Hand-over after the visit to the wet-process tool builder.

They need a heated quartz tank, a quartz liner in an insulated housing, to keep acid or water hot for cleaning and stripping wafers. They will take 100 a year.

**Bath.** The tool doses 13 litres of sulphuric acid with peroxide, hydrochloric acid, nitric acid or water, at 30 to 180 °C. Only quartz may touch it. Hydrofluoric acid and hot alkali are never used. A wafer basket 250 mm across and 180 mm high must be covered, with 50 mm of freeboard. The tool fills from above and empties through a suction pipe that stops 2 mm over the lowest point, on the centre line. No more than 50 ml may stay behind.

**Heating.** 13 litres of water must go from 20 to 60 °C in 20 minutes. The supply is 208 V single phase, with 15 A fuses and a 30 mA earth-leakage trip. If the bath runs low or the tank is switched on empty, it must drop the tool's 24 V contactor coil without help from the controller. The tool also reads floor and wall temperature.

**Mounting.** The tank hangs under a deck from eight 1/4-20 UNC screws, equally spaced on a 352.5 mm circle. The deck can be 1° out of level, and the tank must be set level under it. The deck's opening is 300 mm, and drips off its edge must fall into the bath. The bay below is 500 mm square, centred on the opening, and 370 mm deep. Its air reaches 35 °C, and its fittings stand 120 °C against the tank. Dry mass is 18 kg at most.

**Connections.** M4 studs for power, earth and the 24 V loop, and two miniature type J sockets (ASTM E1684), all within 1.2 m.

The maker is a small process-equipment builder with sheet-metal, welding, machining and assembly shops, and regular suppliers of glass, ceramics, rubber, plastics, castings, forgings, printed parts and electrical goods.

The designer's answer:

**What the basket and the bolt circle leave over**

Two neighbours fix the radii. The basket needs 125 mm. The deck screws sit at 176.25 mm, so the inner edges of their holes are at 173.1 mm, and the housing has to stay inside that. I take a bore of 279.4 mm (11 inch), which leaves 14.7 mm round the basket, and a can 340 mm across. Its seam stands out to 171.5 mm radius, still 1.5 mm clear of the holes. Heater and insulation share what lies between.

The bore has 0.0613 m² of area, so 13 litres stand about 211 mm deep. That covers the basket by about 30 mm.

**Getting the heat through quartz**

Raising 13 kg of water by 2 °C a minute takes 13 × 4186 × 2 / 60 = 1.8 kW, before the quartz and the losses. The fuses allow 3.1 kW. I aim at 2.5 kW.

A straight immersion heater is the first candidate. A 20 mm sheath does not fit in 14.7 mm beside the basket. Even if it did, 200 mm of it would have to pass 2.5 kW through 0.0126 m², or 200 kW/m², into hot peroxide. A hotplate under the floor is simpler, but 2.5 kW over 0.061 m² is 41 kW/m², which drops 137 K across 5 mm of quartz at 1.5 W/mK. With the bath at 180 °C its element would run well above 300 °C.

So I heat wall and floor from outside with nichrome foil, 0.1 mm thick. The wall band is 175 mm high and the floor has six open rings. In series they come to 17.5 ohms: 208² / 17.5 = 2.5 kW at 11.9 A. The wall passes about 13 kW/m². That costs 43 K in the quartz, 7 K in the bonding layer and perhaps 26 K in the liquid, so the foil sits near 256 °C with the bath at 180 °C.

Foil on quartz has to be free to grow. A 175 mm leg outgrows the quartz by about 14e-6 × 230 × 175 = 0.56 mm. I bed it on 0.5 mm of soft, heat-conducting silicone, which shears about 0.28 mm at each end. Another 3.5 mm of silicone is cast over the foils, lead welds and sensor mounts. Both silicones must be heater grades, good for 300 °C and for 350 °C briefly.

**When the bath runs low**

A cut-out on the floor alone sees trouble last, because the floor stays wet until the bath is nearly gone. The top of the band dries first. It ends 20 mm below the normal surface and is covered from 11.8 litres. I put a thermocouple and a 260 °C snap switch on the foil 18 mm below the band's top, over 0.3 mm of mica. A second pair, with a 210 °C switch, touches bare quartz under the floor's centre. The switches are in series in the 24 V loop, so either one drops the contactor.

**The vessel**

The floor falls 3.5 mm to a centre well 3 mm deep. With the suction pipe 2 mm off the bottom, about 9 ml stays in the well. A flat floor would hold a 2 mm film of about 100 ml. The underside stays flat round the well so that foil can lie on it, and the floor there is therefore 5 to 8 mm thick.

The rim stands about 90 mm above 13 litres of cold acid. Sulphuric acid that is dosed cold and heated to 180 °C expands by about 1.2 litres and rises 20 mm, and each half litre that the basket displaces takes another 8 mm. A vessel 25 mm shorter would be left with about 46 mm before the basket goes in.

The rim flares to 329 mm across. A straight wall would end inside the deck's 150 mm opening radius and miss the drips; the flare catches them and slopes them inward. The glass lathe makes the vessel from tube, which asks for a nearly even wall, round corners and no close fits.

**Quartz in steel**

I could hang the vessel by its lip. Bending there would be only about 1 MPa, but quartz would bear on steel at a few high spots, and steel outgrows quartz by about 0.55 mm on the diameter per 100 K. Instead the vessel stands on a 30 mm ceramic fibre board. A silicone seal, poured between lip and can, centres it and keeps fumes out. The seal is 3 mm wide at its narrowest, and quartz touches neither can nor flange.

Hot acid attacks silicone, and behind the seal lies live foil. A PTFE ring, 2 mm thick, therefore covers the seal from the lip's crest to the flange. Glue alone can't be trusted on PTFE, so the seal is cast into a dovetail groove in the ring's underside, which is etched as well to keep acid from creeping in. Heated by 80 K it would outgrow the flange by about 1.4 mm in radius, but so thin a ring loads the silicone with less than 0.1 MPa. It stands 3 mm above the flange, where the deck leaves at least 6 mm.

Board, vessel and 235 N of acid load the base pan with about 300 N. Eight 3.2 mm blind rivets carry it to the wall at under 40 N each. I rivet the pan because it closes the can after wiring and has to come off for a rebuild.

A rigid fibre tube, 17 mm thick, fills the side. With the jacket at 235 °C and 0.08 W/mK, about 660 W/m² passes, and the can settles near 95 °C. A 40 mm slot in the tube carries the leads, with a strip of fibre paper between them and the heated band.

The can is 304 stainless, 1.5 mm thick: a laser-cut, rolled and welded wall and a spun pan. Together they weigh about 5.5 kg, so 3 mm sheet would take the tank from 14.7 to over 20 kg. At 100 a year neither piece justifies a press tool.

**Hanging it level**

The flange is an 8 mm laser-cut ring, welded to the wall and then drilled and tapped, so that welding cannot move the holes. Beside the eight deck threads it has three more for levelling screws with jam nuts. Their heads bear under the deck, and the deck screws pull the flange up against them. Five turns give 6.35 mm of travel, with at least 7 mm of thread engaged at both ends. In the worst direction that corrects 1.2°.

The deck screws get only 1 N m, 2 at most, with thread locker. At 1 N m each pulls about 0.8 kN, or 2.1 kN on each levelling screw. At 8 N m it would be 17 kN, some 820 MPa in a 1/4 inch thread.

**Seven leads through one hole**

Two heater leads, two switch leads, two thermocouple cables and the earth leave through a bought M16 elbow grip. A double-D hole keeps it from turning. Epoxy in the elbow anchors every lead, so a pull never reaches a weld. The earth lead has a loop of slack inside and is the last to come taut. The wire is PTFE-insulated for 260 °C, and dabs of silicone hold it where nylon ties would be too hot. Thermocouples, switches, terminals, plugs and fasteners are bought.

**Putting it together**

1. Weld wall and flange, add the earth stud, and bolt on the earth lead while the can is empty.
2. Coat the vessel, lay on foils, mica and sensors, weld the leads, and cast the jacket.
3. Lower the vessel in through the flange, leads first. Turn both mouth down over the PTFE ring, which lies in a fixture with its groove full of fresh silicone, and pour the seal through the open base.
4. Thread the leads through the elbow and tighten its locknut from inside.
5. Slide in the fibre tube, lay on the board, press the pan home and rivet it.
6. Pot the elbow, fit the levelling screws and the lead sleeve, then the terminals and plugs.

**Against the hand-over note**

- Basket covered: met, by about 30 mm.
- Freeboard 50 mm: met for a basket that displaces up to 1.2 litres. Sulphuric acid that is dosed cold and heated to 180 °C leaves 90 - 20 = 70 mm, or 54 mm with a basket that displaces a litre; the tool builder has yet to give its volume. The suction pipe has to reach 314 to 320 mm below the deck's underside, depending on the levelling.
- Only quartz in the bath: met; the nearest other material, the PTFE ring, lies at the rim, about 90 mm above the cold bath.
- Left behind, 50 ml: met, about 9 ml.
- 20 to 60 °C in 20 minutes: not shown yet; 13 × 4186 × 40 / 2475 = 880 s, about 15 minutes, which leaves 5 for the quartz, the silicone and the losses. Their heat has to be worked out, also at the lowest supply voltage the tool builder expects, and the first unit timed.
- 15 A fuses: met, 11.9 A.
- 30 mA trip: missed if the vessel cracks, since the bath can then be live without tripping it. The leakage current is still to be measured hot, with an earthed screen in.
- 180 °C bath: to be tested; the foil temperature is an estimate.
- Cut-out when low or empty: to be tested. Switched on empty, I expect the foil to reach about 330 °C before the switch opens. That uses up most of the silicone's short-term rating, so the first unit gets a dry-fire test.
- Deck 1° out of level: met, 1.2°.
- Deck drips: met; the lip reaches 12 mm beyond the opening's edge, and the PTFE ring leaves 10 mm of that open.
- Bay: met, about 220 of 250 mm from the axis at the elbow, and 360 of 370 mm deep at the highest setting.
- 120 °C outside: to be tested, first on the strip behind the lead slot, which has less insulation than the rest.
- 18 kg: met, 14.7 kg.
- Deck screws: met, eight 1/4-20 threads on 352.5 mm.
- Floor and wall temperature: met, one type J thermocouple each.
- Connections: met; the leads are at least 1.4 m long outside.

Some weak spots stay open, and the worst is the lack of an earthed screen, which can hurt someone. The wall switch sits at an estimated 241 °C in normal use, and its 260 °C has a tolerance of 7 °C, so only 12 °C guards against false trips. There is no earthed screen under the foil, so a cracked vessel relies on the tool's earth-leakage trip. That trip may see nothing until someone touches the bath, so an earthed metal screen, free to grow like the foil, must go between quartz and foil before release. It makes the foil hotter and adds leakage current, so its slits, its earth joint and the layer that insulates it from the foil have to be worked out, and then the wall switch's setting and the trip's margin again. A higher setting eats into the silicone's last 20 °C, so the dry-fire test must be run with the screen in. The thermocouple cables are unscreened and share the elbow with the mains, so their readings have to be checked with the heater on, and screened cables fitted if they are disturbed. Hot acid can still creep under the PTFE ring to the rim seal's thin inner edge, and acid that gets past the seal can reach live foil, so drips must be rinsed off the rim. Rinsing alone doesn't close this: the joint between ring and lip needs an acid-proof seal before release, and the tool builder has to say whether the tool can rinse there. The model has neither the earthed screen nor the acid-proof seal yet.

design.py (build123d, millimetres) builds the pieces and their assembly, and ends with product, the parts list, where each made piece names the folder of its shop programs. Its other words: bodies: what moves as one, the first standing still; joins: how the copies of a body hold; joints: a tree, each at 0 in the pose drawn; after: joints that move first; holds_by: the pair that keeps a setting, or hand, or load; flexible: thin and springy; order: each copy with the way it comes from, and how far; show: about six seconds of the product at work; stands: false if it is held, hung or bolted down; mounted: what a wall, door or bench holds; set: formed after fitting; comes_out: pulls right out; part_of: the larger machine; in_place: wound, tied or threaded where it sits; yearly: how many are made in a year; spec: the ratings, loads, sizes and flows of such a product; harnesses: wires and cables with their ends, holds and runs, cut to length; fills: oil, gas, sand, potting or vacuum in a vessel, not drawn.

FILE: design.py
"""Heated quartz tank: a quartz crucible with a foil heater, insulated in a flanged stainless can."""
from math import cos, pi, radians, sin, sqrt, tan

from build123d import *


# The round pieces share one origin, the middle of the base; z runs to the mouth, angles from the top.
ON_FLOOR = (Align.CENTER, Align.CENTER, Align.MIN)
HANGING = (Align.CENTER, Align.CENTER, Align.MAX)
FROM_LEFT = (Align.MIN, Align.CENTER)

# Can
CAN_R, SHEET = 170, 1.5
CAN_IN = CAN_R - SHEET
HEIGHT = 345
WALL_Z = 3
SEAM_AT, LAP, LAP_RAMP = 192, 4, 18  # degrees
LAP_FLAT, LAP_R = 8.6, 145  # a short flat and a tighter arc lay the outer end on the inner
PAN_R, PAN_H, PAN_CORNER, VENT_D = CAN_IN - 0.4, 20, 6, 3.2
OUTLET_AT, OUTLET_Z, OUTLET_D, OUTLET_AF = 28, 75, 16.3, 14.2  # double-D hole that keys the M16 cord grip
RIVETS, RIVET_Z, RIVET_D, RIVET_HOLE = 8, 12, 3.2, 3.3  # the pan closes the can after wiring
RIVET_ANGLES = [OUTLET_AT + (i + 0.5) * 360 / RIVETS for i in range(RIVETS)]
RIVET_PLACES = [Rot(Z=angle) * Pos(CAN_R, 0, RIVET_Z) * Rot(Y=90) for angle in RIVET_ANGLES]

# Flange and levelling screws: all threads are 1/4-20 UNC, ASME B1.1
FLANGE_R, FLANGE_IN, FLANGE_T = 184, 167.5, 8  # thickness
FLANGE_Z = HEIGHT - FLANGE_T
BOLT_CIRCLE, UNC_D, UNC_PITCH, COUNTERSINK_D = 352.5, 6.35, 1.27, 7
MOUNTS, MOUNT_AT, SCREWS, SCREW_AT = 8, 19.5, 3, 12
HEX_AF, HEX_H, SCREW_L, HEAD_GAP = 11.1, 4, 19, 0.5
SLACKEN, RAISE, UNSCREW = 120, 5 * 360, 16 * 360  # degrees: nut backed off, highest setting, screw out
MOUNT_PLACES = PolarLocations(BOLT_CIRCLE / 2, MOUNTS, MOUNT_AT).locations
SCREW_PLACES = PolarLocations(BOLT_CIRCLE / 2, SCREWS, SCREW_AT).locations

# Crucible
BORE, QUARTZ = 279.4, 5  # wall
QUARTZ_R = BORE / 2 + QUARTZ
FLOOR_Z, WELL_R, WELL_RIM_R, WELL_DEPTH = 35.5, 36, 42, 3
WELL_Z = FLOOR_Z - WELL_DEPTH
FLOOR_DISH, KNUCKLE = 3.5, 22  # drains to the well; kept shallow over a flat seat for the foil
LIP_R, LIP_Z, LIP_SLOPE, LIP_BEND, LIP_EDGE = 165, 334, radians(20), 10, 2  # its crest is 0.5 above the flange
LIP_END = LIP_Z + (LIP_R - QUARTZ_R) * tan(LIP_SLOPE)
CRUCIBLE_OUTSIDE = [  # r, z and corner radius
    (0, WELL_Z), (WELL_R, WELL_Z, 2 * QUARTZ), (WELL_RIM_R, FLOOR_Z, QUARTZ), (QUARTZ_R, FLOOR_Z, KNUCKLE),
    (QUARTZ_R, LIP_Z, LIP_BEND), (LIP_R, LIP_END)]
CRUCIBLE_INSIDE = [
    (0, WELL_Z + QUARTZ), (WELL_R, WELL_Z + QUARTZ, QUARTZ), (WELL_RIM_R, FLOOR_Z + QUARTZ, 2 * QUARTZ),
    (BORE / 2, FLOOR_Z + QUARTZ + FLOOR_DISH, KNUCKLE - QUARTZ),
    (BORE / 2, LIP_Z + QUARTZ * tan(pi / 4 - LIP_SLOPE / 2), LIP_BEND + QUARTZ),
    (LIP_R - QUARTZ * sin(LIP_SLOPE), LIP_END + QUARTZ * cos(LIP_SLOPE))]

# Heater: one foil track each over wall and floor, sealed between a bond coat and a jacket of silicone
BOND_T, JACKET_T, JACKET_TOP = 0.5, 4, 266  # both thicknesses count from the quartz
FOIL, TRACK, TAB_L = 0.1, 9.5, 10
FOIL_R, FLOOR_FOIL_Z = QUARTZ_R + BOND_T, FLOOR_Z - BOND_T - FOIL
LEGS, LEG_H, ELEMENT_Z, END_GAP = 74, 175, 60, 4
DEG_PER_MM = 180 / (pi * (FOIL_R + FOIL / 2))
BAND_L, BAND_START = 360 / DEG_PER_MM - END_GAP, END_GAP / 2 * DEG_PER_MM
TRACK_PITCH = (BAND_L - TRACK) / (LEGS - 1)
RETURN_R = (TRACK_PITCH + TRACK) / 2
RINGS, FIRST_RING_R, RING_W, RING_PITCH, RING_GAP = 6, 51, 11, 13, 40  # the gap keeps the lead channel unheated
RING_RADII = [FIRST_RING_R + i * RING_PITCH for i in range(RINGS)]
VOLTS, NICHROME_OHM_MM = 208, 0.00109
WALL_TRACK_L = LEGS * (LEG_H - 2 * RETURN_R + pi * TRACK_PITCH / 2)
FLOOR_TRACK_L = sum(2 * pi * radius - RING_GAP for radius in RING_RADII)
OHMS = NICHROME_OHM_MM / FOIL * (WALL_TRACK_L / TRACK + FLOOR_TRACK_L / RING_W)  # 17.5 ohms: 2.5 kW, 12 A, 13 kW/m2

# Sensors
SENSOR_AT, LUG_X, SWITCH_X = 12, 9, -15
LUG_L, LUG_W, LUG_CORNER, CAP_D, WINDOW_PLAY = 18, 12, 4, 12, 0.5
WELL = Rot(Z=SENSOR_AT - OUTLET_AT) * Pos(Z=WELL_Z)
FLOOR_SENSOR, FLOOR_SWITCH = WELL * Pos(X=LUG_X), WELL * Pos(X=SWITCH_X)
# The side pair sits on the end legs near the top of the band, which runs dry first. Its seat is at 240 C with full
# power and a bath of 180 C, and passes its switch's 260 C once the level is 13 to 27 under the band's top
SIDE_Z, SIDE_ANGLE, PAD_ANGLE, PAD_H, PAD_T = ELEMENT_Z + LEG_H - 18, 3.2, 16, 36, 0.3
SEAT = Pos(FOIL_R + FOIL + PAD_T, 0, SIDE_Z) * Rot(Y=-90) * Rot(Z=180)
SIDE_SENSOR, SIDE_SWITCH = Rot(Z=-SIDE_ANGLE) * SEAT, Rot(Z=SIDE_ANGLE) * SEAT * Rot(Z=90)

# Insulation
BOARD_R, BOARD_TOP, BOARD_VENT_D = 160, FLOOR_Z - JACKET_T, 6
BOARD_T = BOARD_TOP - SHEET
POCKET_R, POCKET_DEPTH, CHASE_W = 46, 18, 40
WRAP_IN, WRAP_T, WRAP_TOP, SEAL_Z = 150, 17, 318, 320
COVER_R, COVER_IN, COVER_T, COVER_Z, COVER_BED_R = 168.5, 160, 2, HEIGHT + 1, 162  # clear of jam nuts and quartz
COVER_KEY = [(167, COVER_Z), (167.5, COVER_Z + 1), (163.5, COVER_Z + 1), (164, COVER_Z)]  # dovetail, r and z
LINER_R, LINER_T, LINER_H, LINER_ANGLE = QUARTZ_R + JACKET_T, 3, 135, 14

# Leads
LEAD_D, TIE_D = 2.4, 16  # heater and earth leads of 14 AWG, and jacketed thermocouple pairs of 24 AWG
BUNDLE_D = 3 * LEAD_D  # six leads round a seventh
WELD_LIFT, WELD_SLOPE, BURIED_L = 0.8, 15, 16  # a lead rises from its tab through the jacket
TAB_Y = (TAB_L - RING_GAP) / 2
WALL_WELDS = [Rot(Z=side * (END_GAP + TRACK) / 2 * DEG_PER_MM)
              * Pos(FOIL_R + FOIL + WELD_LIFT, 0, ELEMENT_Z - TAB_L / 2) * Rot(Y=90 - WELD_SLOPE) for side in (1, -1)]
FLOOR_WELDS = [Pos(sqrt(radius ** 2 - TAB_Y ** 2), TAB_Y, FLOOR_FOIL_Z - WELD_LIFT) * Rot(Y=WELD_SLOPE)
               for radius in (RING_RADII[0], RING_RADII[-1])]
GRIP_D, GRIP_PITCH, GRIP_THREAD_L, GRIP_FLATS, GRIP_AF, LOCKNUT_H = 16, 1.5, 10, 14, 22, 5
GASKET_T, GASKET_FITTED, WALL_SAG = 3, 2.25, 0.35  # squeezed 25% on the wall's crown, 13% at its sides
ELBOW_H, ELBOW_BEND, ELBOW_SWING, ELBOW_BORE, CAP_NUT_L = 33, 10, 35, 10.5, 14
GRIP_SEAL_D, GRIP_SEAL_L, GRIP_SQUEEZE = 14, 8, 0.5
SLEEVE_D, SLEEVE_BORE, SLEEVE_BEND, SLEEVE_TURN, SLEEVE_RUN = 9.5, 7.9, 25, 70, 14  # tube 3/8 x 5/16 inch
SLEEVE_X = ELBOW_BEND + 2
CAP_NUT = Pos(ELBOW_BEND + CAP_NUT_L / 2, 0, ELBOW_H) * Rot(Y=90)
TERMINAL_L, BARREL_R = 19, 3
STUD_Z, STUD_L, STUD_FOOT, STUD_FOOT_R, TONGUE_T, WASHER_T = 29, 8, 1, 4.5, 0.8, 0.5  # earth stud


def hexagon(across_flats, height):
    """A hexagon on z = 0 with its corners chamfered."""
    with BuildPart() as part:
        Cylinder(across_flats * 0.58, height, align=ON_FLOOR)
        chamfer(part.edges().filter_by(GeomType.CIRCLE), across_flats * 0.085)
        with BuildSketch():
            RegularPolygon(across_flats / 2, 6, major_radius=False)
        extrude(amount=height, mode=Mode.INTERSECT)
    return part.part


def outlet_hole():
    with BuildSketch() as hole:
        Circle(OUTLET_D / 2)
        Rectangle(OUTLET_AF, OUTLET_D + 2, rotation=-ELBOW_SWING, mode=Mode.INTERSECT)
    return hole.sketch


def make_can_wall():
    with BuildPart() as wall:
        with BuildLine() as path:
            shell = CenterArc((0, 0), CAN_IN, SEAM_AT + LAP, LAP_RAMP - 360)
            flat = Line(shell @ 1, shell @ 1 + (shell % 1) * LAP_FLAT)
            JernArc(flat @ 1, flat % 1, LAP_R, -LAP_RAMP - LAP)
        with BuildSketch(Plane.XZ.rotated((0, 0, SEAM_AT + LAP))), Locations((CAN_IN, WALL_Z)):
            Rectangle(SHEET, FLANGE_Z - WALL_Z, align=Align.MIN)
        sweep(path=path.wire())
        with BuildSketch(Plane.YZ.rotated((0, 0, OUTLET_AT))), Locations((0, OUTLET_Z)):
            add(outlet_hole())
        extrude(amount=FLANGE_R, mode=Mode.SUBTRACT)
        with Locations(*RIVET_PLACES):
            Hole(RIVET_HOLE / 2, 2 * SHEET)
    return wall.part


def make_base_pan():
    with BuildPart() as pan:
        Cylinder(PAN_R, PAN_H, align=ON_FLOOR)
        fillet(pan.edges().sort_by(Axis.Z)[0], PAN_CORNER)
        offset(amount=-SHEET, openings=pan.faces().sort_by(Axis.Z)[-1])
        Hole(VENT_D / 2)
        with Locations(*RIVET_PLACES):
            Hole(RIVET_HOLE / 2, 3 * SHEET)
    return pan.part


def make_flange():
    with BuildPart() as flange:
        with BuildSketch(Plane.XY.offset(FLANGE_Z)):
            Circle(FLANGE_R)
            Circle(FLANGE_IN, mode=Mode.SUBTRACT)
        extrude(amount=FLANGE_T)
        with Locations((0, 0, HEIGHT)), Locations(*MOUNT_PLACES, *SCREW_PLACES):
            CounterSinkHole(UNC_D / 2, COUNTERSINK_D / 2, counter_sink_angle=90)
    return flange.part


def contour(corners):
    return FilletPolyline(*[c[:2] for c in corners], radius=[c[2] for c in corners[1:-1]])


def crucible_section():
    """Half section: centre well, dished floor, wall and flared lip."""
    with BuildSketch() as section:
        with BuildLine():
            contour(CRUCIBLE_OUTSIDE)
            contour(CRUCIBLE_INSIDE)
            for end in 0, -1:
                Line(CRUCIBLE_OUTSIDE[end], CRUCIBLE_INSIDE[end])
        make_face()
        fillet(section.vertices().sort_by(Axis.X)[-2:], LIP_EDGE)
    return section.sketch


def make_crucible():
    with BuildPart() as crucible:
        with BuildSketch(Plane.XZ):
            add(crucible_section())
        revolve()
    return crucible.part


def coat_section(thickness):
    """Half section of an even coat on the crucible's outside."""
    with BuildSketch() as section:
        with BuildLine():
            contour([*CRUCIBLE_OUTSIDE[:4], (QUARTZ_R, JACKET_TOP)])
            offset(amount=thickness, side=Side.RIGHT)
        make_face()
    return section.sketch


def sensor_windows():
    """Where the floor sensors touch the bare quartz."""
    with BuildPart() as windows:
        with BuildSketch(WELL):
            with Locations((LUG_X, 0)):
                RectangleRounded(LUG_L + 2 * WINDOW_PLAY, LUG_W + 2 * WINDOW_PLAY, LUG_CORNER + WINDOW_PLAY)
            with Locations((SWITCH_X, 0)):
                Circle(CAP_D / 2 + WINDOW_PLAY)
        extrude(amount=-BOND_T)
    return windows.part


def make_bond_coat():
    """Soft, heat-conducting silicone: it insulates the foil, and shears 0.28 as the legs outgrow the quartz."""
    with BuildPart() as coat:
        with BuildSketch(Plane.XZ):
            add(coat_section(BOND_T))
        revolve()
        add(sensor_windows(), mode=Mode.SUBTRACT)
    return coat.part


def buried_lead():
    """The length of a heater lead that the jacket grips behind its weld."""
    with BuildPart() as lead:
        with BuildSketch(Plane.YZ):
            Circle(LEAD_D / 2)
        extrude(amount=BURIED_L)
    return lead.part


def make_heater_jacket():
    """Silicone that buries both foils, their lead welds, the thermocouples' lugs and the switches' brackets."""
    with BuildPart() as jacket:
        with BuildSketch(Plane.XZ):
            add(coat_section(JACKET_T))
            add(coat_section(BOND_T), mode=Mode.SUBTRACT)
        revolve()
        add(sensor_windows())
        with Locations(FLOOR_SENSOR, SIDE_SENSOR):  # the imprint of the thin foils and mica is left out
            add(make_thermocouple(), mode=Mode.SUBTRACT)
        with Locations(FLOOR_SWITCH, SIDE_SWITCH):
            add(make_snap_switch(), mode=Mode.SUBTRACT)
        with Locations(*WALL_WELDS, *FLOOR_WELDS):
            add(buried_lead(), mode=Mode.SUBTRACT)
    return jacket.part


def make_wall_element():
    """A foil band, slotted from alternate edges into one track with round return bends."""
    with BuildSketch(Plane.YZ) as slot:
        with Locations((0, LEG_H / 2 - RETURN_R)):
            Rectangle(2 * RETURN_R + 2, TRACK_PITCH, align=(Align.CENTER, Align.MIN))
            Circle(RETURN_R, mode=Mode.SUBTRACT)
        with Locations((0, -TRACK)):
            SlotOverall(LEG_H, TRACK_PITCH - TRACK, rotation=90)
    cutter = extrude(slot.sketch, 2, both=True)
    with BuildPart() as band:
        with BuildSketch(Plane.XZ.rotated((0, 0, BAND_START))), Locations((FOIL_R, ELEMENT_Z)):
            Rectangle(FOIL, LEG_H, align=Align.MIN)
        revolve(revolution_arc=BAND_L * DEG_PER_MM)
        for first, flip in (1, 0), (2, 180):
            with Locations(*[Rot(Z=180 + (i - LEGS / 2) * TRACK_PITCH * DEG_PER_MM)
                             * Pos(FOIL_R, 0, ELEMENT_Z + LEG_H / 2) * Rot(X=flip) for i in range(first, LEGS, 2)]):
                add(cutter, mode=Mode.SUBTRACT)
        for start in BAND_START, -BAND_START - TRACK * DEG_PER_MM:  # tabs for the leads
            with BuildSketch(Plane.XZ.rotated((0, 0, start))), Locations((FOIL_R, ELEMENT_Z - TAB_L)):
                Rectangle(FOIL, TAB_L, align=Align.MIN)
            revolve(revolution_arc=TRACK * DEG_PER_MM)
    return band.part


def make_floor_element():
    """Open foil rings, bridged on alternate sides of their gap into one track."""
    with BuildPart() as disc:
        with BuildSketch(Plane.XY.offset(FLOOR_FOIL_Z)) as track:
            for radius in reversed(RING_RADII):
                Circle(radius + RING_W / 2)
                Circle(radius - RING_W / 2, mode=Mode.SUBTRACT)
            bridge_y = (RING_GAP + RING_W) / 2
            ends = [sqrt(radius ** 2 - bridge_y ** 2) for radius in RING_RADII]
            for i in range(RINGS - 1):
                with Locations((ends[i], bridge_y * (-1) ** i)):
                    Rectangle(ends[i + 1] - ends[i], RING_W, align=FROM_LEFT)
            with BuildSketch(mode=Mode.SUBTRACT):  # the gap; the first and last rings run on into it as tabs
                Rectangle(BOARD_R, RING_GAP, align=FROM_LEFT)
                Circle(RING_RADII[-1] - RING_PITCH / 2, mode=Mode.INTERSECT)
                Circle(RING_RADII[0] + RING_PITCH / 2, mode=Mode.SUBTRACT)
                with Locations((0, TAB_L / 2)):
                    Rectangle(BOARD_R, RING_GAP - TAB_L, align=FROM_LEFT)
            fillet(track.vertices(), 0.5)
        extrude(amount=FOIL)
    return disc.part


def make_sensor_pad():
    """Mica between the live foil and the side sensors."""
    with BuildPart() as pad:
        with BuildSketch(Plane.XZ.rotated((0, 0, -PAD_ANGLE / 2))), Locations((FOIL_R + FOIL, SIDE_Z)):
            Rectangle(PAD_T, PAD_H, align=FROM_LEFT)
        revolve(revolution_arc=PAD_ANGLE)
    return pad.part


def make_chase_liner():
    """Fibre paper in the wrap's slot keeps the leads off the heated band"""
    with BuildPart() as liner:
        with BuildSketch(Plane.XZ.rotated((0, 0, -LINER_ANGLE / 2))), Locations((LINER_R, ELEMENT_Z)):
            Rectangle(LINER_T, LINER_H, align=Align.MIN)
        revolve(revolution_arc=LINER_ANGLE)
    return liner.part


def make_base_board():
    with BuildPart() as board:
        with Locations((0, 0, SHEET)):
            Cylinder(BOARD_R, BOARD_T, align=ON_FLOOR)
        with BuildSketch(Plane.XY.offset(BOARD_TOP)):  # room for the well, the floor sensors and the leads
            Circle(POCKET_R)
            Rectangle(BOARD_R, CHASE_W, align=FROM_LEFT)
        extrude(amount=-POCKET_DEPTH, mode=Mode.SUBTRACT)
        Hole(BOARD_VENT_D / 2)
    return board.part


def make_side_wrap():
    """A rigid, vacuum-formed fibre tube. It slides in from the base, its slot passing leads, locknut and sensors."""
    with BuildPart() as wrap:
        with BuildSketch(Plane.XY.offset(BOARD_TOP)):
            Circle(WRAP_IN + WRAP_T)
            Circle(WRAP_IN, mode=Mode.SUBTRACT)
            Rectangle(CAN_R, CHASE_W, align=FROM_LEFT, mode=Mode.SUBTRACT)
        extrude(amount=WRAP_TOP - BOARD_TOP)
    return wrap.part


def make_rim_seal():
    """A ring between lip and can. The film that is brushed on the neck down to the jacket is left out"""
    with BuildSketch() as section:
        Polygon((QUARTZ_R, SEAL_Z), (CAN_IN, SEAL_Z), (CAN_IN, FLANGE_Z), (FLANGE_IN, FLANGE_Z), (FLANGE_IN, HEIGHT),
                (COVER_R, HEIGHT), (COVER_R, COVER_Z), *COVER_KEY, (COVER_BED_R, COVER_Z), (COVER_BED_R, LIP_END),
                (QUARTZ_R, LIP_Z), align=None)
        add(crucible_section(), mode=Mode.SUBTRACT)
    with BuildPart() as seal:
        with BuildSketch(Plane.XZ):
            add(section.faces().sort_by(SortBy.AREA)[-1])
        revolve()
    return seal.part


def make_rim_cover():
    """A PTFE ring that keeps acid off the rim seal. The seal is cast into its dovetail groove."""
    with BuildPart() as cover:
        with BuildSketch(Plane.XZ):
            Polygon((COVER_IN, COVER_Z), *reversed(COVER_KEY), (COVER_R, COVER_Z), (COVER_R, COVER_Z + COVER_T),
                    (COVER_IN, COVER_Z + COVER_T), align=None)
        revolve()
    return cover.part


def make_rivet():
    """Blind rivet, ISO 15983, as set through wall and pan."""
    with BuildPart() as rivet:
        Cylinder(RIVET_D, 1, align=ON_FLOOR)
        fillet(rivet.edges().sort_by(Axis.Z)[-1], 0.8)
        grip = CAN_R - PAN_R + SHEET
        Cylinder(RIVET_D / 2, grip, align=HANGING)
        with Locations((0, 0, -grip)):
            Cylinder(2.2, 3, align=HANGING)
        Hole(0.9, 2)
    return rivet.part


def make_levelling_screw():
    with BuildPart() as screw:
        Cylinder(UNC_D / 2, SCREW_L, align=HANGING)
        chamfer(screw.edges().sort_by(Axis.Z)[0], 0.6)
        add(hexagon(HEX_AF, HEX_H))
    return screw.part


def make_nut(thread_d, across_flats, height):
    with BuildPart() as nut:
        add(hexagon(across_flats, height))
        Hole(thread_d / 2)
    return nut.part


def make_earth_stud():
    with BuildPart() as stud:
        Cylinder(STUD_FOOT_R, STUD_FOOT, align=HANGING)
        Cylinder(2, STUD_L, align=ON_FLOOR)
    return stud.part


def make_toothed_washer():
    with BuildPart() as washer:
        Cylinder(4, WASHER_T, align=ON_FLOOR)
        with PolarLocations(4, 8):
            Box(2, 1, 2, mode=Mode.SUBTRACT)
        Hole(2.15)
    return washer.part


def make_thermocouple():
    """A copper lug that bears with z = 0; the junction is crimped in the barrel behind it."""
    with BuildPart() as lug:
        with BuildSketch():
            RectangleRounded(LUG_L, LUG_W, LUG_CORNER)
            with Locations((-3, 0)):
                Circle(3.2, mode=Mode.SUBTRACT)
        extrude(amount=-1)
        with BuildSketch(Plane.YZ.offset(2)), Locations((0, -3.5)):
            SlotOverall(6, 4, rotation=90)
        extrude(amount=6)
    return lug.part


def make_snap_switch():
    with BuildPart() as switch:
        Cylinder(CAP_D / 2, 4, align=HANGING)
        with BuildSketch(Plane.XY.offset(-1)):  # bracket
            SlotOverall(30, 14, rotation=90)
            with GridLocations(0, 24, 1, 2):
                Circle(1.75, mode=Mode.SUBTRACT)
        extrude(amount=-0.4)
        with Locations((0, 0, -4)):
            Cylinder(8, 8, align=HANGING)
        with Locations((0, 0, -11)):
            Box(4.8, 30, 0.5)
    return switch.part


def elbow_path(bend=ELBOW_BEND):
    with BuildLine(Plane.XZ) as path:
        stem = Line((0, -GRIP_THREAD_L), (0, ELBOW_H - bend))
        RadiusArc(stem @ 1, (bend, ELBOW_H), bend)
    return path.wire()


def make_cord_grip():
    # An elbow with a cap nut
    with BuildPart() as grip:
        with Locations(CAP_NUT):
            Cylinder(9.5, CAP_NUT_L)
        fillet(grip.edges().sort_by(Axis.X)[-1], 2.5)
        with Locations(CAP_NUT * Pos(Z=-CAP_NUT_L / 2)):
            add(hexagon(20, 8))
        add(hexagon(GRIP_AF, 5))
        Cylinder(GRIP_D / 2, GRIP_THREAD_L, align=HANGING)
        for diameter, mode in (15, Mode.ADD), (ELBOW_BORE, Mode.SUBTRACT):
            with BuildSketch(Plane.XY.offset(-GRIP_THREAD_L)):
                Circle(diameter / 2)
            sweep(path=elbow_path(), mode=mode)
        with Locations(CAP_NUT):
            Cylinder(ELBOW_BORE / 2, CAP_NUT_L, mode=Mode.SUBTRACT)
            Cylinder(GRIP_SEAL_D / 2, GRIP_SEAL_L, mode=Mode.SUBTRACT)
        with GridLocations(0, GRIP_FLATS + 2, 1, 2):
            Box(GRIP_D, 2, GRIP_THREAD_L, align=HANGING, mode=Mode.SUBTRACT)
    return grip.part


def make_lead_potting():
    """Epoxy round the elbow's bend seals and anchors each lead, so that no pull reaches the welds"""
    with BuildPart() as potting:
        with BuildSketch(Plane.XY.offset(-GRIP_THREAD_L)):
            Circle(ELBOW_BORE / 2)
        sweep(path=elbow_path())
        with BuildSketch(Plane.XY.offset(-GRIP_THREAD_L)):  # the epoxy between the leads is left out
            Circle(BUNDLE_D / 2)
        sweep(path=elbow_path(SLEEVE_X), mode=Mode.SUBTRACT)
    return potting.part


def make_grip_seal():
    """The cord grip's rubber insert, as its cap nut squeezes it onto the sleeve."""
    with BuildPart() as insert:
        Cylinder(GRIP_SEAL_D / 2, GRIP_SEAL_L)
        Hole(SLEEVE_D / 2 - GRIP_SQUEEZE)
    return insert.part


def make_grip_gasket():
    with BuildPart() as gasket:
        Cylinder(GRIP_AF / 2, GASKET_T, align=HANGING)
        Hole(GRIP_D / 2)
    return gasket.part


def sleeve_path():
    with BuildLine() as path:
        held = Line((SLEEVE_X, 0), (ELBOW_BEND + CAP_NUT_L, 0))
        bend = JernArc(held @ 1, held % 1, SLEEVE_BEND, -SLEEVE_TURN)
        PolarLine(bend @ 1, SLEEVE_RUN, -SLEEVE_TURN)
    return Pos(Z=ELBOW_H) * path.wire()


def make_lead_sleeve():
    with BuildPart() as sleeve:
        with BuildSketch(Plane.YZ.offset(SLEEVE_X)), Locations((0, ELBOW_H)):
            Circle(SLEEVE_D / 2)
            Circle(SLEEVE_BORE / 2, mode=Mode.SUBTRACT)
        sweep(path=sleeve_path())
    return sleeve.part


def make_sensor_plug():
    """Miniature thermocouple plug, ASTM E1684: flat blades 7.9 apart. The lead enters along +x."""
    with BuildPart() as plug:
        with BuildSketch():
            RectangleRounded(20, 16, 1.5, align=FROM_LEFT)
        extrude(amount=4, both=True)
        with Locations((4, 0, 4)), GridLocations(0, 9, 1, 2):  # cover screws
            Hole(2, 1)
            Cylinder(1.6, 1, align=HANGING)
            Box(3.4, 0.5, 1, mode=Mode.SUBTRACT)
        with Locations((14, 0, 4)):  # cover seam
            Box(0.5, 16, 1, mode=Mode.SUBTRACT)
        with Locations((17, 0, 4)), GridLocations(0, 7, 1, 2):
            Box(3, 5, 1, mode=Mode.SUBTRACT)
        for y, width in (3.95, 2.4), (-3.95, 3.2):
            with Locations((26, y)):
                Box(12, width, 0.8)
    return plug.part


def make_terminal(barrel_r):
    """Insulated ring terminal for M4. The lead enters along +x."""
    with BuildPart() as terminal:
        with BuildSketch(Plane.YZ):
            Circle(barrel_r)
        extrude(amount=12)
        with BuildSketch(Plane.XY.offset(TONGUE_T - barrel_r)):
            with Locations((10, 0)):
                Rectangle(TERMINAL_L - 10, 3, align=FROM_LEFT)
            with Locations((TERMINAL_L, 0)):
                Circle(4)
                Circle(2.15, mode=Mode.SUBTRACT)
        extrude(amount=TONGUE_T)
    return terminal.part


def make_cable_tie():
    with BuildPart() as tie:
        with BuildSketch(Plane.YZ):
            Circle(TIE_D / 2 + 1)
            Circle(TIE_D / 2, mode=Mode.SUBTRACT)
        extrude(amount=1.25, both=True)
        with Locations((0, 0, TIE_D / 2 + 0.2)):
            Box(4.5, 5, 5, align=ON_FLOOR)
    return tie.part


def make_flag_label():
    with BuildPart() as label:
        with BuildSketch(Plane.YZ):
            Circle(LEAD_D / 2 + 0.2)
            Rectangle(0.4, 30, align=(Align.CENTER, Align.MIN))
            Circle(LEAD_D / 2, mode=Mode.SUBTRACT)
        extrude(amount=6.35, both=True)
    return label.part


def pose(at, along, up=(0, 0, 1)):
    """A place whose x points along a lead, and whose z leans toward up."""
    along = Vector(along)
    return Plane(at, x_dir=along, z_dir=along.cross(Vector(up)).cross(along)).location


def points(frame, *local):
    return [(frame * Pos(p)).position for p in local]


AXIS = Pos(0, 0, FLANGE_R)
TANK = AXIS * Plane.ZX.location
CHASE = TANK * Rot(Z=OUTLET_AT)
GRIP = CHASE * Pos(CAN_R + GASKET_FITTED, 0, OUTLET_Z) * Rot(Y=90) * Rot(Z=-ELBOW_SWING)
LOCKNUT = GRIP * Pos(0, 0, -GASKET_FITTED - SHEET - WALL_SAG - LOCKNUT_H)  # its rim bears on the curved wall
SENSORS, SWITCHES = [CHASE * FLOOR_SENSOR, CHASE * SIDE_SENSOR], [CHASE * FLOOR_SWITCH, CHASE * SIDE_SWITCH]
STUD = CHASE * Pos(sqrt(CAN_IN ** 2 - STUD_FOOT_R ** 2) - STUD_FOOT, 0, STUD_Z) * Rot(Y=-90)
EARTH_LUG = STUD * Pos(TERMINAL_L, 0, WASHER_T + BARREL_R - TONGUE_T) * Rot(Z=180)
COIL = Spline(*points(AXIS, (-24, 90, 207), (-36, 55, 209), (-11, 26, 204), (30, 21, 190), (64, 26, 176),
                      (92, 49, 155), (109, 78, 142), (70, 116, 166), (20, 120, 184)), periodic=True)
TIES = [pose(COIL @ t, COIL % t, up) for t, up in ((0.07, (-1, 0, 0.8)), (0.26, (0, 0.3, 1)), (0.38, (0.3, 0, 1)))]
PLUGS = [AXIS * pose((80, 16, 163), (6, 5, -2), (1, -1, 0.5)), AXIS * pose((113, 42, 166), (2, 3, 1), (2, -2, 1))]
LABELS = [AXIS * pose((37, 10, 173), (5, 0, -2)), AXIS * pose((11, 36, 199), (10, -1, -1), (0, 1, -2))]
HEATER_ENDS = [AXIS * pose((-7, 12, 203), (10, -3, -3)), AXIS * pose((-4, 39, 210), (10, 1, -3))]
SWITCH_ENDS = [AXIS * pose((-48, 54, 206), (0, -5, 1)), AXIS * pose((-41, 48, 196), (0, -5, 1))]
EARTH_END = AXIS * pose((10, 142, 174), (-2, 1, 0))


# Wiring: PTFE for 600 V and 260 C, etched to take silicone and epoxy; the copper is stranded and nickel-plated.
# Heater: L1, wall element, link, floor element, L2. Cut-out loop: OT1, floor switch, link, wall switch, OT2; it
# drops the 24 V coil of the host's contactor. The 15 A fuses, 30 mA trip and level interlock are the host's too.
HEATER_WIRE, EARTH_WIRE = "AWG14 brown PTFE 600 V", "AWG14 green-yellow PTFE 600 V"
LOOP_WIRE, SENSOR_CABLE = "AWG18 white PTFE 600 V", "2xAWG24 brown PTFE 600 V twisted type J thermocouple cable"
HEATER_AMPS, LOOP_AMPS = round(VOLTS / OHMS), 1
GLASS_SLEEVE = "white braid"  # glass fibre, on the mains leads in the can and on leads beside the wall's foil

# In the can, mains and sensor leads lie in lanes of their own across the chase
HEATER_LANE, FLOOR_LANE, WALL_LANE, LINK_LANE = -7, 5, -3, 15
INNER_DAB, OUTER_DAB = 55, 105  # from the axis, in the floor element's unheated gap
KNUCKLE_DAB, LOWER_DAB, UPPER_DAB, DAB_H = 70, 115, 170, 2.5  # from the base, on the chase liner
BARREL_MOUTH, SWITCH_TAB, TAB_EDGE, TAB_FACE = (8, 0, -5.3), 13, 2, -11.5  # where leads leave lugs and switches

# In the coil each lap fills a quarter of the ties, and the quarters wind round one another
QUARTER_R, QUARTER_AT, COIL_TWIST, COIL_STEPS = 5, 45, -450, 100
LIES = {"PE": (1.8, 0), "L1": (4.2, 22), "L2": (4.2, -22),  # radius, and angle from the middle of the quarter
        "floor plug": (6.7, 30), "OT pair": (6.3, 0), "wall plug": (6.7, -30)}
SLEEVE_END = GRIP * pose(sleeve_path() @ 1, sleeve_path() % 1) * Pos(X=-2)
PAIR_END = AXIS * pose((-27, 100, 203), (-4, -4, 1))


def end(copy, by, place, at=(0, 0, 0), out=(1, 0, 0), **more):
    start, ahead = points(place, at, Vector(at) + Vector(out))
    return {"on": copy, "by": by, "at": start, "out": ahead - start, **more}


def host_end(copy, by, place, **more):
    """A terminal or plug for the host. It goes on once its lead is through elbow and sleeve."""
    return end(copy, by, place, out=(-1, 0, 0), drawn=copy, after=copy, fitted_in_place=True, **more)


def hold(place, **how):
    return {"at": place.position, "along": place.x_axis.direction, **how}


def floor_dab(x, lane):
    """Dabs of neutral-cure silicone hold the leads: the can is too hot inside for nylon ties."""
    return hold(CHASE * Pos(x, lane, BOARD_TOP - DAB_H), by="glue", on="Heater jacket-1", after="Heater jacket-1")


def wall_dab(z, lane):
    place = CHASE * Pos(sqrt((LINER_R + LINER_T + DAB_H) ** 2 - lane ** 2), lane, z) * Rot(Y=90)
    return hold(place, by="glue", on="Chase liner-1", after="Heater jacket-1")


def chased(start, length, stop, *way, **more):
    """A run in the board's channel or the wrap's slot."""
    return {"via": [start, length, *points(CHASE, *way), stop], **more}


def curve(start, stop, *way):
    """Places along the easy curve that a lead takes between two others."""
    path = Spline(start.position, *way, stop.position, tangents=[start.x_axis.direction, stop.x_axis.direction])
    count = round(COIL_STEPS * path.length / COIL.length)
    return [pose(path @ (i / count), path % (i / count)) for i in range(1, count)]


def in_coil(laps, radius=QUARTER_R, angle=0):
    angle = radians(QUARTER_AT + angle + COIL_TWIST * laps)
    return pose(COIL @ (laps % 1), COIL % (laps % 1)) * Pos(0, radius * cos(angle), radius * sin(angle))


def coiled(lead, laps, stop, *tail, **more):
    """A lead from the sleeve, round the coil and out along its tail. The ties are cut off at installation."""
    lie = LIES[lead]
    aside = in_coil(0).inverse() * in_coil(0, *lie)
    way = [*[place * aside for place in curve(SLEEVE_END, in_coil(0))[3:]],
           *[in_coil(i / COIL_STEPS, *lie) for i in range(round(laps * COIL_STEPS) + 1)],
           *curve(in_coil(laps, *lie), stop, *tail)]
    return {"via": ["sleeve", *[place.position for place in way], lead], "dressed": True, **more}


def tank_leads():
    ends = {  # spot welded to foil and switch tabs; the switches' tabs are then sealed with silicone
        "wall tab": end("Wall element-1", "weld", CHASE * WALL_WELDS[0]),
        "floor tab": end("Floor element-1", "weld", CHASE * FLOOR_WELDS[0]),
        "floor switch": end("Snap switch-1", "weld", SWITCHES[0], (TAB_EDGE, -SWITCH_TAB, TAB_FACE)),
        "wall switch": end("Wall snap switch-1", "weld", SWITCHES[1], (TAB_EDGE, SWITCH_TAB, TAB_FACE)),
        "floor sensor": end("Thermocouple-1", "lead", SENSORS[0], BARREL_MOUTH),
        "wall sensor": end("Thermocouple-2", "lead", SENSORS[1], BARREL_MOUTH),
        "stud": end("Earth stud-1", "ring M4", EARTH_LUG, out=(-1, 0, 0), drawn="Earth lug-1", after="Earth lug-1"),
        "PE": host_end("Earth terminal-1", "ring M4", EARTH_END),
        **{f"L{i}": host_end(f"Heater terminal-{i}", "ring M4", place) for i, place in enumerate(HEATER_ENDS, 1)},
        **{f"OT{i}": host_end(f"Switch terminal-{i}", "ring M4", place) for i, place in enumerate(SWITCH_ENDS, 1)},
        "floor plug": host_end("Sensor plug-1", "screw", PLUGS[0], keyed="flag label BOTTOM"),
        "wall plug": host_end("Sensor plug-2", "screw", PLUGS[1], keyed="flag label SIDE")}
    holds = {
        "heater dab": floor_dab(OUTER_DAB, HEATER_LANE),
        "inner dab": floor_dab(INNER_DAB, FLOOR_LANE), "outer dab": floor_dab(OUTER_DAB, FLOOR_LANE),
        "upper dab": wall_dab(UPPER_DAB, WALL_LANE), "lower dab": wall_dab(LOWER_DAB, WALL_LANE),
        "potting": hold(GRIP * Rot(Y=-90), by="Lead potting-1", after="Lead potting-1"),
        "sleeve": hold(SLEEVE_END, by="Lead sleeve-1", after="Lead sleeve-1"),
        "OT pair": hold(PAIR_END)}
    outlet = points(GRIP, *[elbow_path(SLEEVE_X) @ (i / 10) for i in range(6, 10)],
                    *[sleeve_path() @ (i / 8) for i in range(7)])
    tags = [points(label, (-8, 0, 0), (0, 0, 0), (8, 0, 0)) for label in LABELS]
    runs = [
        chased("wall tab", 76, "potting", (151, 8, 38), (161, 9, 41), (156, 8, 64), cover=GLASS_SLEEVE),
        chased("floor tab", 57, "heater dab", cover=GLASS_SLEEVE),
        chased("heater dab", 98, "potting", (135, -5, 25), (154, -3, 45), cover=GLASS_SLEEVE),
        chased("floor sensor", 42, "inner dab"),
        chased("floor switch", 76, "inner dab", (20, -12, 21)),
        chased("inner dab", 51, "outer dab", (80, FLOOR_LANE, 26)),
        chased("outer dab", 98, "potting", (135, 4, 25), (154, 2, 45)),
        chased("wall sensor", 41, "upper dab", (154, -7, 196), cover=GLASS_SLEEVE),
        chased("wall switch", 69, "upper dab", (157, -3, 222), cover=GLASS_SLEEVE),
        chased("upper dab", 56, "lower dab", (158, WALL_LANE, 142)),
        chased("lower dab", 51, "potting"),
        # The earth lead loops round the locknut, so that it is the last to come taut
        chased("stud", 95, "potting", (160, -14, 64), (158, -16, 85), (157, -9, 92), (155, -4, 83)),
        {"via": ["potting", *outlet, "sleeve"], "dressed": True},
        coiled("L1", 3.1, HEATER_ENDS[0], *points(AXIS, (-30, 36, 215))),
        coiled("L2", 3.12, HEATER_ENDS[1], *points(AXIS, (-21, 40, 212))),
        coiled("PE", 3.76, EARTH_END, *points(AXIS, (48, 126, 176))),
        coiled("floor plug", 3.08, PLUGS[0], *points(AXIS, (-36, 41, 215), (14, 7, 184)), *tags[0]),
        coiled("wall plug", 3.09, PLUGS[1], *points(AXIS, (-13, 44, 208)), *tags[1],
               *points(AXIS, (52, 33, 190), (76, 32, 179), (90, 31, 171))),
        coiled("OT pair", 2.91, PAIR_END, *points(AXIS, (-11, 113, 201)), cover="twisted"),
        ["OT pair", 53, "OT1"], ["OT pair", 58, "OT2"]]
    wires = [["L1", "L1.1", "wall tab.1", HEATER_WIRE, HEATER_AMPS],
             ["L2", "L2.1", "floor tab.1", HEATER_WIRE, HEATER_AMPS],
             ["PE", "PE.1", "stud.1", EARTH_WIRE],
             ["OT1", "OT1.1", "floor switch.1", LOOP_WIRE, LOOP_AMPS],
             ["OT2", "OT2.1", "wall switch.1", LOOP_WIRE, LOOP_AMPS]]
    # ASTM E230: white is iron, plus, on the narrow blade 1; red is constantan, minus, on the wide blade 2
    cables = [{"kind": SENSOR_CABLE, "d": LEAD_D, "from": f"{seat} sensor", "to": f"{seat} plug",
               "cores": [[f"TC{i}+", "1", "1", "white", 0], [f"TC{i}-", "2", "2", "red", 0]]}
              for i, seat in ((1, "floor"), (2, "wall"))]
    return {"name": "Tank leads", "after": "Wall snap switch-1", "ends": ends, "holds": holds, "runs": runs,
            "wires": wires, "cables": cables}


def element_link():
    return {"name": "Element link", "after": "Floor element-1",
            "ends": {"wall tab": end("Wall element-1", "weld", CHASE * WALL_WELDS[1]),
                     "floor tab": end("Floor element-1", "weld", CHASE * FLOOR_WELDS[1])},
            "runs": [chased("wall tab", 52, "floor tab", (143, -11, 32), cover=GLASS_SLEEVE)],
            "wires": [["HEATER LINK", "wall tab.1", "floor tab.1", HEATER_WIRE, HEATER_AMPS]]}


def switch_link():
    return {"name": "Switch link", "after": "Wall snap switch-1",
            "ends": {"floor switch": end("Snap switch-1", "weld", SWITCHES[0], (TAB_EDGE, SWITCH_TAB, TAB_FACE)),
                     "wall switch": end("Wall snap switch-1", "weld", SWITCHES[1], (0, -SWITCH_TAB, TAB_FACE),
                                        (0, -1, 0))},
            "holds": {"inner dab": floor_dab(INNER_DAB, LINK_LANE), "outer dab": floor_dab(OUTER_DAB, LINK_LANE),
                      "knuckle dab": wall_dab(KNUCKLE_DAB, LINK_LANE), "upper dab": wall_dab(UPPER_DAB, LINK_LANE)},
            "runs": [chased("floor switch", 65, "inner dab"),
                     chased("inner dab", 51, "outer dab", (80, LINK_LANE, 26)),
                     chased("outer dab", 81, "knuckle dab", (143, LINK_LANE, 30)),
                     chased("knuckle dab", 101, "upper dab", (154, 10, 120)),
                     chased("upper dab", 35, "wall switch", cover=GLASS_SLEEVE)],
            "wires": [["OT LINK", "floor switch.1", "wall switch.1", LOOP_WIRE, LOOP_AMPS]]}

if __name__ == "__main__":
    screw, jam_nut = make_levelling_screw(), make_nut(UNC_D, HEX_AF, HEX_H)
    thermocouple, plug, tie, label = make_thermocouple(), make_sensor_plug(), make_cable_tie(), make_flag_label()
    blue_terminal, red_terminal = make_terminal(BARREL_R), make_terminal(2.5)
    switch, toothed_washer, rivet = make_snap_switch(), make_toothed_washer(), make_rivet()
    assembly = Compound(children=[
        TANK * make_can_wall(),  # Can wall-1
        TANK * make_base_pan(),  # Base pan-1
        TANK * make_flange(),  # Flange-1
        TANK * make_crucible(),  # Crucible-1
        CHASE * make_bond_coat(),  # Bond coat-1
        CHASE * make_heater_jacket(),  # Heater jacket-1
        CHASE * make_wall_element(),  # Wall element-1
        CHASE * make_floor_element(),  # Floor element-1
        CHASE * make_sensor_pad(),  # Sensor pad-1
        CHASE * make_chase_liner(),  # Chase liner-1
        CHASE * make_base_board(),  # Base board-1
        CHASE * make_side_wrap(),  # Side wrap-1
        TANK * make_rim_seal(),  # Rim seal-1
        TANK * make_rim_cover(),  # Rim cover-1
        *[TANK * place * Pos(Z=HEIGHT + HEX_H + HEAD_GAP) * screw for place in SCREW_PLACES],  # Levelling screw
        *[TANK * place * Pos(Z=HEIGHT) * jam_nut for place in SCREW_PLACES],  # Jam nut
        *[TANK * place * rivet for place in RIVET_PLACES],  # Rivet
        *[place * thermocouple for place in SENSORS],  # Thermocouple
        SWITCHES[0] * switch,  # Snap switch-1
        SWITCHES[1] * switch,  # Wall snap switch-1
        STUD * make_earth_stud(),  # Earth stud-1
        *[STUD * Pos(Z=z) * toothed_washer for z in (0, WASHER_T + TONGUE_T)],  # Toothed washer
        EARTH_LUG * blue_terminal,  # Earth lug-1
        STUD * Pos(Z=2 * WASHER_T + TONGUE_T) * make_nut(4, 7, 3.2),  # Earth nut-1
        GRIP * make_cord_grip(),  # Cord grip-1
        GRIP * CAP_NUT * make_grip_seal(),  # Grip seal-1
        GRIP * make_grip_gasket(),  # Grip gasket-1
        LOCKNUT * make_nut(GRIP_D, GRIP_AF, LOCKNUT_H),  # Locknut-1
        GRIP * make_lead_potting(),  # Lead potting-1
        GRIP * make_lead_sleeve(),  # Lead sleeve-1
        *[place * plug for place in PLUGS],  # Sensor plug
        *[place * blue_terminal for place in HEATER_ENDS],  # Heater terminal
        *[place * red_terminal for place in SWITCH_ENDS],  # Switch terminal
        EARTH_END * blue_terminal,  # Earth terminal-1
        *[place * tie for place in TIES],  # Cable tie
        *[place * label for place in LABELS],  # Flag label
    ])


def thread(male, d, pitch, start, end, places=(Pos(),)):
    ends = [points(place, (0, 0, start), (0, 0, end)) for place in places]
    return [{"male": male, "d": d, "pitch": pitch, "from": list(a), "to": list(b)} for a, b in ends]


def copies(name, count):
    return [f"{name}-{i + 1}" for i in range(count)]


def put(names, way, travel):
    return {"put": names, "from": list(way), "travel": travel}


MOUTH, UP = Vector(0, 1, 0), Vector(0, 0, 1)
OUTWARD = GRIP.z_axis.direction
LEVELLERS = {i + 1: list((TANK * place * Pos(Z=HEIGHT)).position) for i, place in enumerate(SCREW_PLACES)}
STAINLESS = {"material": "stainless steel 304", "finish": "stainless steel"}
FIBRE = {"material": "ceramic fibre board", "finish": "white"}
GLAND = "elbow cable gland M16 x 1.5 for a double-D hole, clamps 5 to 10"
THERMOSTAT = {"material": "ceramic steatite", "finish": "steel", "grams": 5}
BLACK_SILICONE = {"material": "silicone", "finish": "#262626"}  # heater grades: 300 C, 350 C briefly
BLUE_RING = {"bought": "insulated crimp ring terminal M4, 16-14 AWG", "material": "copper",
             "finish": "#1f5fc4 plastic", "grams": 1}

product = {
    "name": "Heated quartz tank, 11 inch",
    "yearly": 100,
    "part_of": "wet-process tool for wafers",
    "stands": False,
    # In use it hangs mouth up from eight screws of the host, which draw the three levelling heads against
    # the underside of its deck: 1 N m each (2 at most) with thread locker, so 2 kN on a head
    "mounted": ["Flange-1"],
    "pieces": {
        "Can wall": {"folder": "can_wall", **STAINLESS},
        "Base pan": {"folder": "base_pan", **STAINLESS},
        "Flange": {"folder": "flange", **STAINLESS,
                   "threads": thread(False, UNC_D, UNC_PITCH, HEIGHT, FLANGE_Z, MOUNT_PLACES + SCREW_PLACES)},
        "Crucible": {"folder": "crucible", "material": "quartz glass", "finish": "clear"},
        "Bond coat": {"folder": "bond_coat", **BLACK_SILICONE},  # filled, 1 W/mK
        "Heater jacket": {"folder": "heater_jacket", **BLACK_SILICONE},
        "Wall element": {"folder": "wall_element", "material": "nichrome", "finish": "steel"},
        "Floor element": {"folder": "floor_element", "material": "nichrome", "finish": "steel"},
        "Sensor pad": {"folder": "sensor_pad", "material": "mica sheet", "finish": "#b8ab8c"},
        "Chase liner": {"folder": "chase_liner", **FIBRE},  # ceramic fibre paper
        "Base board": {"folder": "base_board", **FIBRE},
        "Side wrap": {"folder": "side_wrap", **FIBRE},
        "Rim seal": {"folder": "rim_seal", "material": "silicone", "finish": "#f2f0ea plastic"},
        "Rim cover": {"folder": "rim_cover", "material": "PTFE", "finish": "white plastic"},
        "Lead potting": {"folder": "lead_potting", "material": "cast epoxy", "finish": "black plastic"},
        "Levelling screw": {"bought": "hexagon screw 1/4-20 UNC x 3/4, ASME B18.2.1", **STAINLESS,
                            "threads": thread(True, UNC_D, UNC_PITCH, 0, -SCREW_L)},
        "Jam nut": {"bought": "jam nut 1/4-20 UNC, ASME B18.2.2", **STAINLESS,
                    "threads": thread(False, UNC_D, UNC_PITCH, 0, HEX_H)},
        "Thermocouple": {"bought": "type J lug thermocouple, insulated junction", "material": "copper",
                         "finish": "copper", "grams": 3},
        "Snap switch": {"bought": "bimetal thermostat, thermal cut-out, opens at 210 C, 250 V 10 A", **THERMOSTAT},
        "Wall snap switch": {"bought": "bimetal thermostat, thermal cut-out, opens at 260 C, 250 V 10 A", **THERMOSTAT},
        "Rivet": {"bought": "blind rivet 3.2 x 8, ISO 15983", **STAINLESS, "set": True},
        "Earth stud": {"bought": "flanged earthing weld stud M4 x 8", **STAINLESS,
                       "threads": thread(True, 4, 0.7, 0, STUD_L)},
        "Earth lug": {**BLUE_RING, "bought": "ETFE-insulated crimp ring terminal M4, 16-14 AWG, 150 C"},
        "Toothed washer": {"bought": "toothed lock washer M4, DIN 6797 A", **STAINLESS},
        "Earth nut": {"bought": "ISO4032 M4", **STAINLESS},
        "Cord grip": {"bought": GLAND, **STAINLESS, "threads": thread(True, GRIP_D, GRIP_PITCH, 0, -GRIP_THREAD_L)},
        "Grip seal": {"bought": GLAND, "material": "rubber FKM", "finish": "black rubber"},
        "Grip gasket": {"bought": "flat sealing washer 16 x 22 x 3", "material": "rubber FKM",
                        "finish": "black rubber"},
        "Locknut": {"bought": "gland locknut M16 x 1.5", **STAINLESS,
                    "threads": thread(False, GRIP_D, GRIP_PITCH, 0, LOCKNUT_H)},
        "Lead sleeve": {"bought": "FEP tubing 3/8 x 5/16 inch", "material": "FEP",
                        "finish": "#4a403c plastic", "flexible": True},
        "Sensor plug": {"bought": "miniature thermocouple plug, type J", "material": "PA6-GF30",
                        "finish": "black plastic", "grams": 4},
        "Heater terminal": BLUE_RING,
        "Switch terminal": {"bought": "insulated crimp ring terminal M4, 22-18 AWG", "material": "copper",
                            "finish": "#b5484a plastic", "grams": 1},
        "Earth terminal": BLUE_RING,
        "Cable tie": {"bought": "cable tie 2.5 x 100", "material": "PA6", "finish": "#e8e6d4 plastic",
                      "flexible": True},
        "Flag label": {"bought": "self-adhesive flag label 12.7 wide", "material": "PVC", "finish": "white plastic",
                       "flexible": True},
    },
    "bodies": {"tank": [],
               **{f"screw {i}": [f"Levelling screw-{i}"] for i in LEVELLERS},
               **{f"nut {i}": [f"Jam nut-{i}"] for i in LEVELLERS}},
    "joins": [
        ["Flange-1", "Can wall-1", "weld"],  # TIG, with the wall's lap, on a mandrel that sizes and centres both
        ["Earth stud-1", "Can wall-1", "weld"],  # capacitor discharge
        # Silicone bonds to primed faces as it cures
        *[[name, "Crucible-1", "glue"] for name in ("Bond coat-1", "Thermocouple-1", "Snap switch-1", "Rim seal-1")],
        *[[name, "Bond coat-1", "glue"] for name in ("Wall element-1", "Floor element-1", "Heater jacket-1")],
        *[[name, "Sensor pad-1", "glue"] for name in ("Wall element-1", "Thermocouple-2", "Wall snap switch-1")],
        *[["Heater jacket-1", name, "overmould"]
          for name in ("Thermocouple-1", "Thermocouple-2", "Snap switch-1", "Wall snap switch-1", "Chase liner-1")],
        ["Rim seal-1", "Can wall-1", "glue"],
        ["Rim seal-1", "Flange-1", "glue"],
        ["Rim seal-1", "Rim cover-1", "overmould"],  # keyed by the dovetail
        ["Side wrap-1", "Base board-1", "glue"],  # fibre cement
        ["Lead potting-1", "Cord grip-1", "glue"],
        ["Grip seal-1", "Lead sleeve-1", "clamp"],  # by the cap nut, drawn as one with the elbow
    ],
    "joints": [
        *[{"name": f"level {i}", "type": "screw", "on": "tank", "moves": f"screw {i}", "at": at, "axis": list(MOUTH),
           "pitch": UNC_PITCH, "range": [-SLACKEN, UNSCREW], "after": {f"lock {i}": SLACKEN}, "comes_out": True,
           "holds_by": [f"Jam nut-{i}", "Flange-1"]} for i, at in LEVELLERS.items()],
        *[{"name": f"lock {i}", "type": "screw", "on": f"screw {i}", "moves": f"nut {i}", "at": at,
           "axis": list(MOUTH), "pitch": UNC_PITCH, "range": [-RAISE, SLACKEN], "after": {f"level {i}": RAISE}}
          for i, at in LEVELLERS.items()],
    ],
    "harnesses": [tank_leads(), element_link(), switch_link()],
    "order": [
        {"put": ["Can wall-1"]},
        put(["Flange-1"], MOUTH, 20),
        *[{"put": [name], "path": [list(OUTWARD * -20), list(MOUTH * -60)]}  # the lug comes crimped on its lead
          for name in ("Earth stud-1", "Toothed washer-1", "Earth lug-1", "Toothed washer-2", "Earth nut-1")],
        {"group": "heated crucible", "steps": [
            {"put": ["Crucible-1"]},
            {"put": ["Bond coat-1"], "in_place": "poured"},
            put(["Wall element-1"], -MOUTH, HEIGHT),
            put(["Floor element-1"], -MOUTH, 20),
            put(["Sensor pad-1"], OUTWARD, 30),
            put(["Thermocouple-1", "Snap switch-1"], -MOUTH, 20),
            put(["Thermocouple-2", "Wall snap switch-1"], OUTWARD, 30),
            put(["Chase liner-1"], OUTWARD, 30),  # it lies in a recess of the jacket's form
            {"put": ["Heater jacket-1"], "in_place": "poured"}]},
        put(["@heated crucible"], MOUTH, HEIGHT),  # its leads hang out of the open base
        put(["Rim cover-1"], MOUTH, 20),  # from here to the rivets the tank stands mouth down, over this ring
        {"put": ["Rim seal-1"], "in_place": "poured"},
        # The leads' bare ends go one by one through locknut, deburred outlet, gasket and the loose elbow
        put(["Grip gasket-1"], OUTWARD, 20),
        put(["Cord grip-1", "Grip seal-1"], OUTWARD, 20),
        {"put": ["Locknut-1"], "path": [list(OUTWARD * -9), list(MOUTH * -100)]},
        put(["Side wrap-1"], -MOUTH, HEIGHT),
        put(["Base board-1"], -MOUTH, 50),  # its channel passes over the floor leads and their dabs
        put(["Base pan-1"], -MOUTH, 30),  # pressed home on the board, then drilled through the wall's holes
        *[put([f"Rivet-{i + 1}"], (TANK * place).z_axis.direction, 20) for i, place in enumerate(RIVET_PLACES)],
        {"put": ["Lead potting-1"], "in_place": "poured"},
        *[{"group": f"leveller {i}", "steps": [{"put": [f"Levelling screw-{i}"]}, put([f"Jam nut-{i}"], -MOUTH, 30)]}
          for i in LEVELLERS],
        *[put([f"@leveller {i}"], MOUTH, 30) for i in LEVELLERS],
        {"put": ["Lead sleeve-1"], "in_place": "threaded"},  # slid on cold over the leads' bare ends
        put(copies("Sensor plug", 2) + copies("Heater terminal", 2) + copies("Switch terminal", 2)
            + ["Earth terminal-1"], UP, 60),  # screwed or crimped onto the leads
        {"put": copies("Flag label", 2), "in_place": "wound"},
        {"put": copies("Cable tie", 3), "in_place": "tied"},
    ],
    "show": [{"move": {f"{joint} {i}": angle for i in LEVELLERS}, "seconds": 2}  # slacken, raise the heads, lock
             for joint, angle in (("lock", SLACKEN), ("level", RAISE), ("lock", -RAISE))],
    "fills": [{"in": "Crucible-1", "of": "water", "litres": 13}],
    "spec": {
        "volts": VOLTS, "watts": round(VOLTS ** 2 / OHMS, -2), "range_c": [30, 180], "bar": 0.04, "grams": 14700,
        "hot": {"Wall element-1": 260, "Floor element-1": 260},  # full power, liquid at 180 C
        "wetted": ["Crucible-1"], "meets": ["H2SO4", "H2O2", "HCl", "HNO3", "water"],
        "mates": [["Flange-1", "1/4-20"], ["Flange-1", f"PCD {BOLT_CIRCLE}"],
                  *[[name, "ASTM E1684 miniature plug"] for name in copies("Sensor plug", 2)]],
        "loads": [{"on": "Crucible-1", "newtons": 235, "way": list(-MOUTH)}],  # 13 litres of sulphuric acid
    },
}
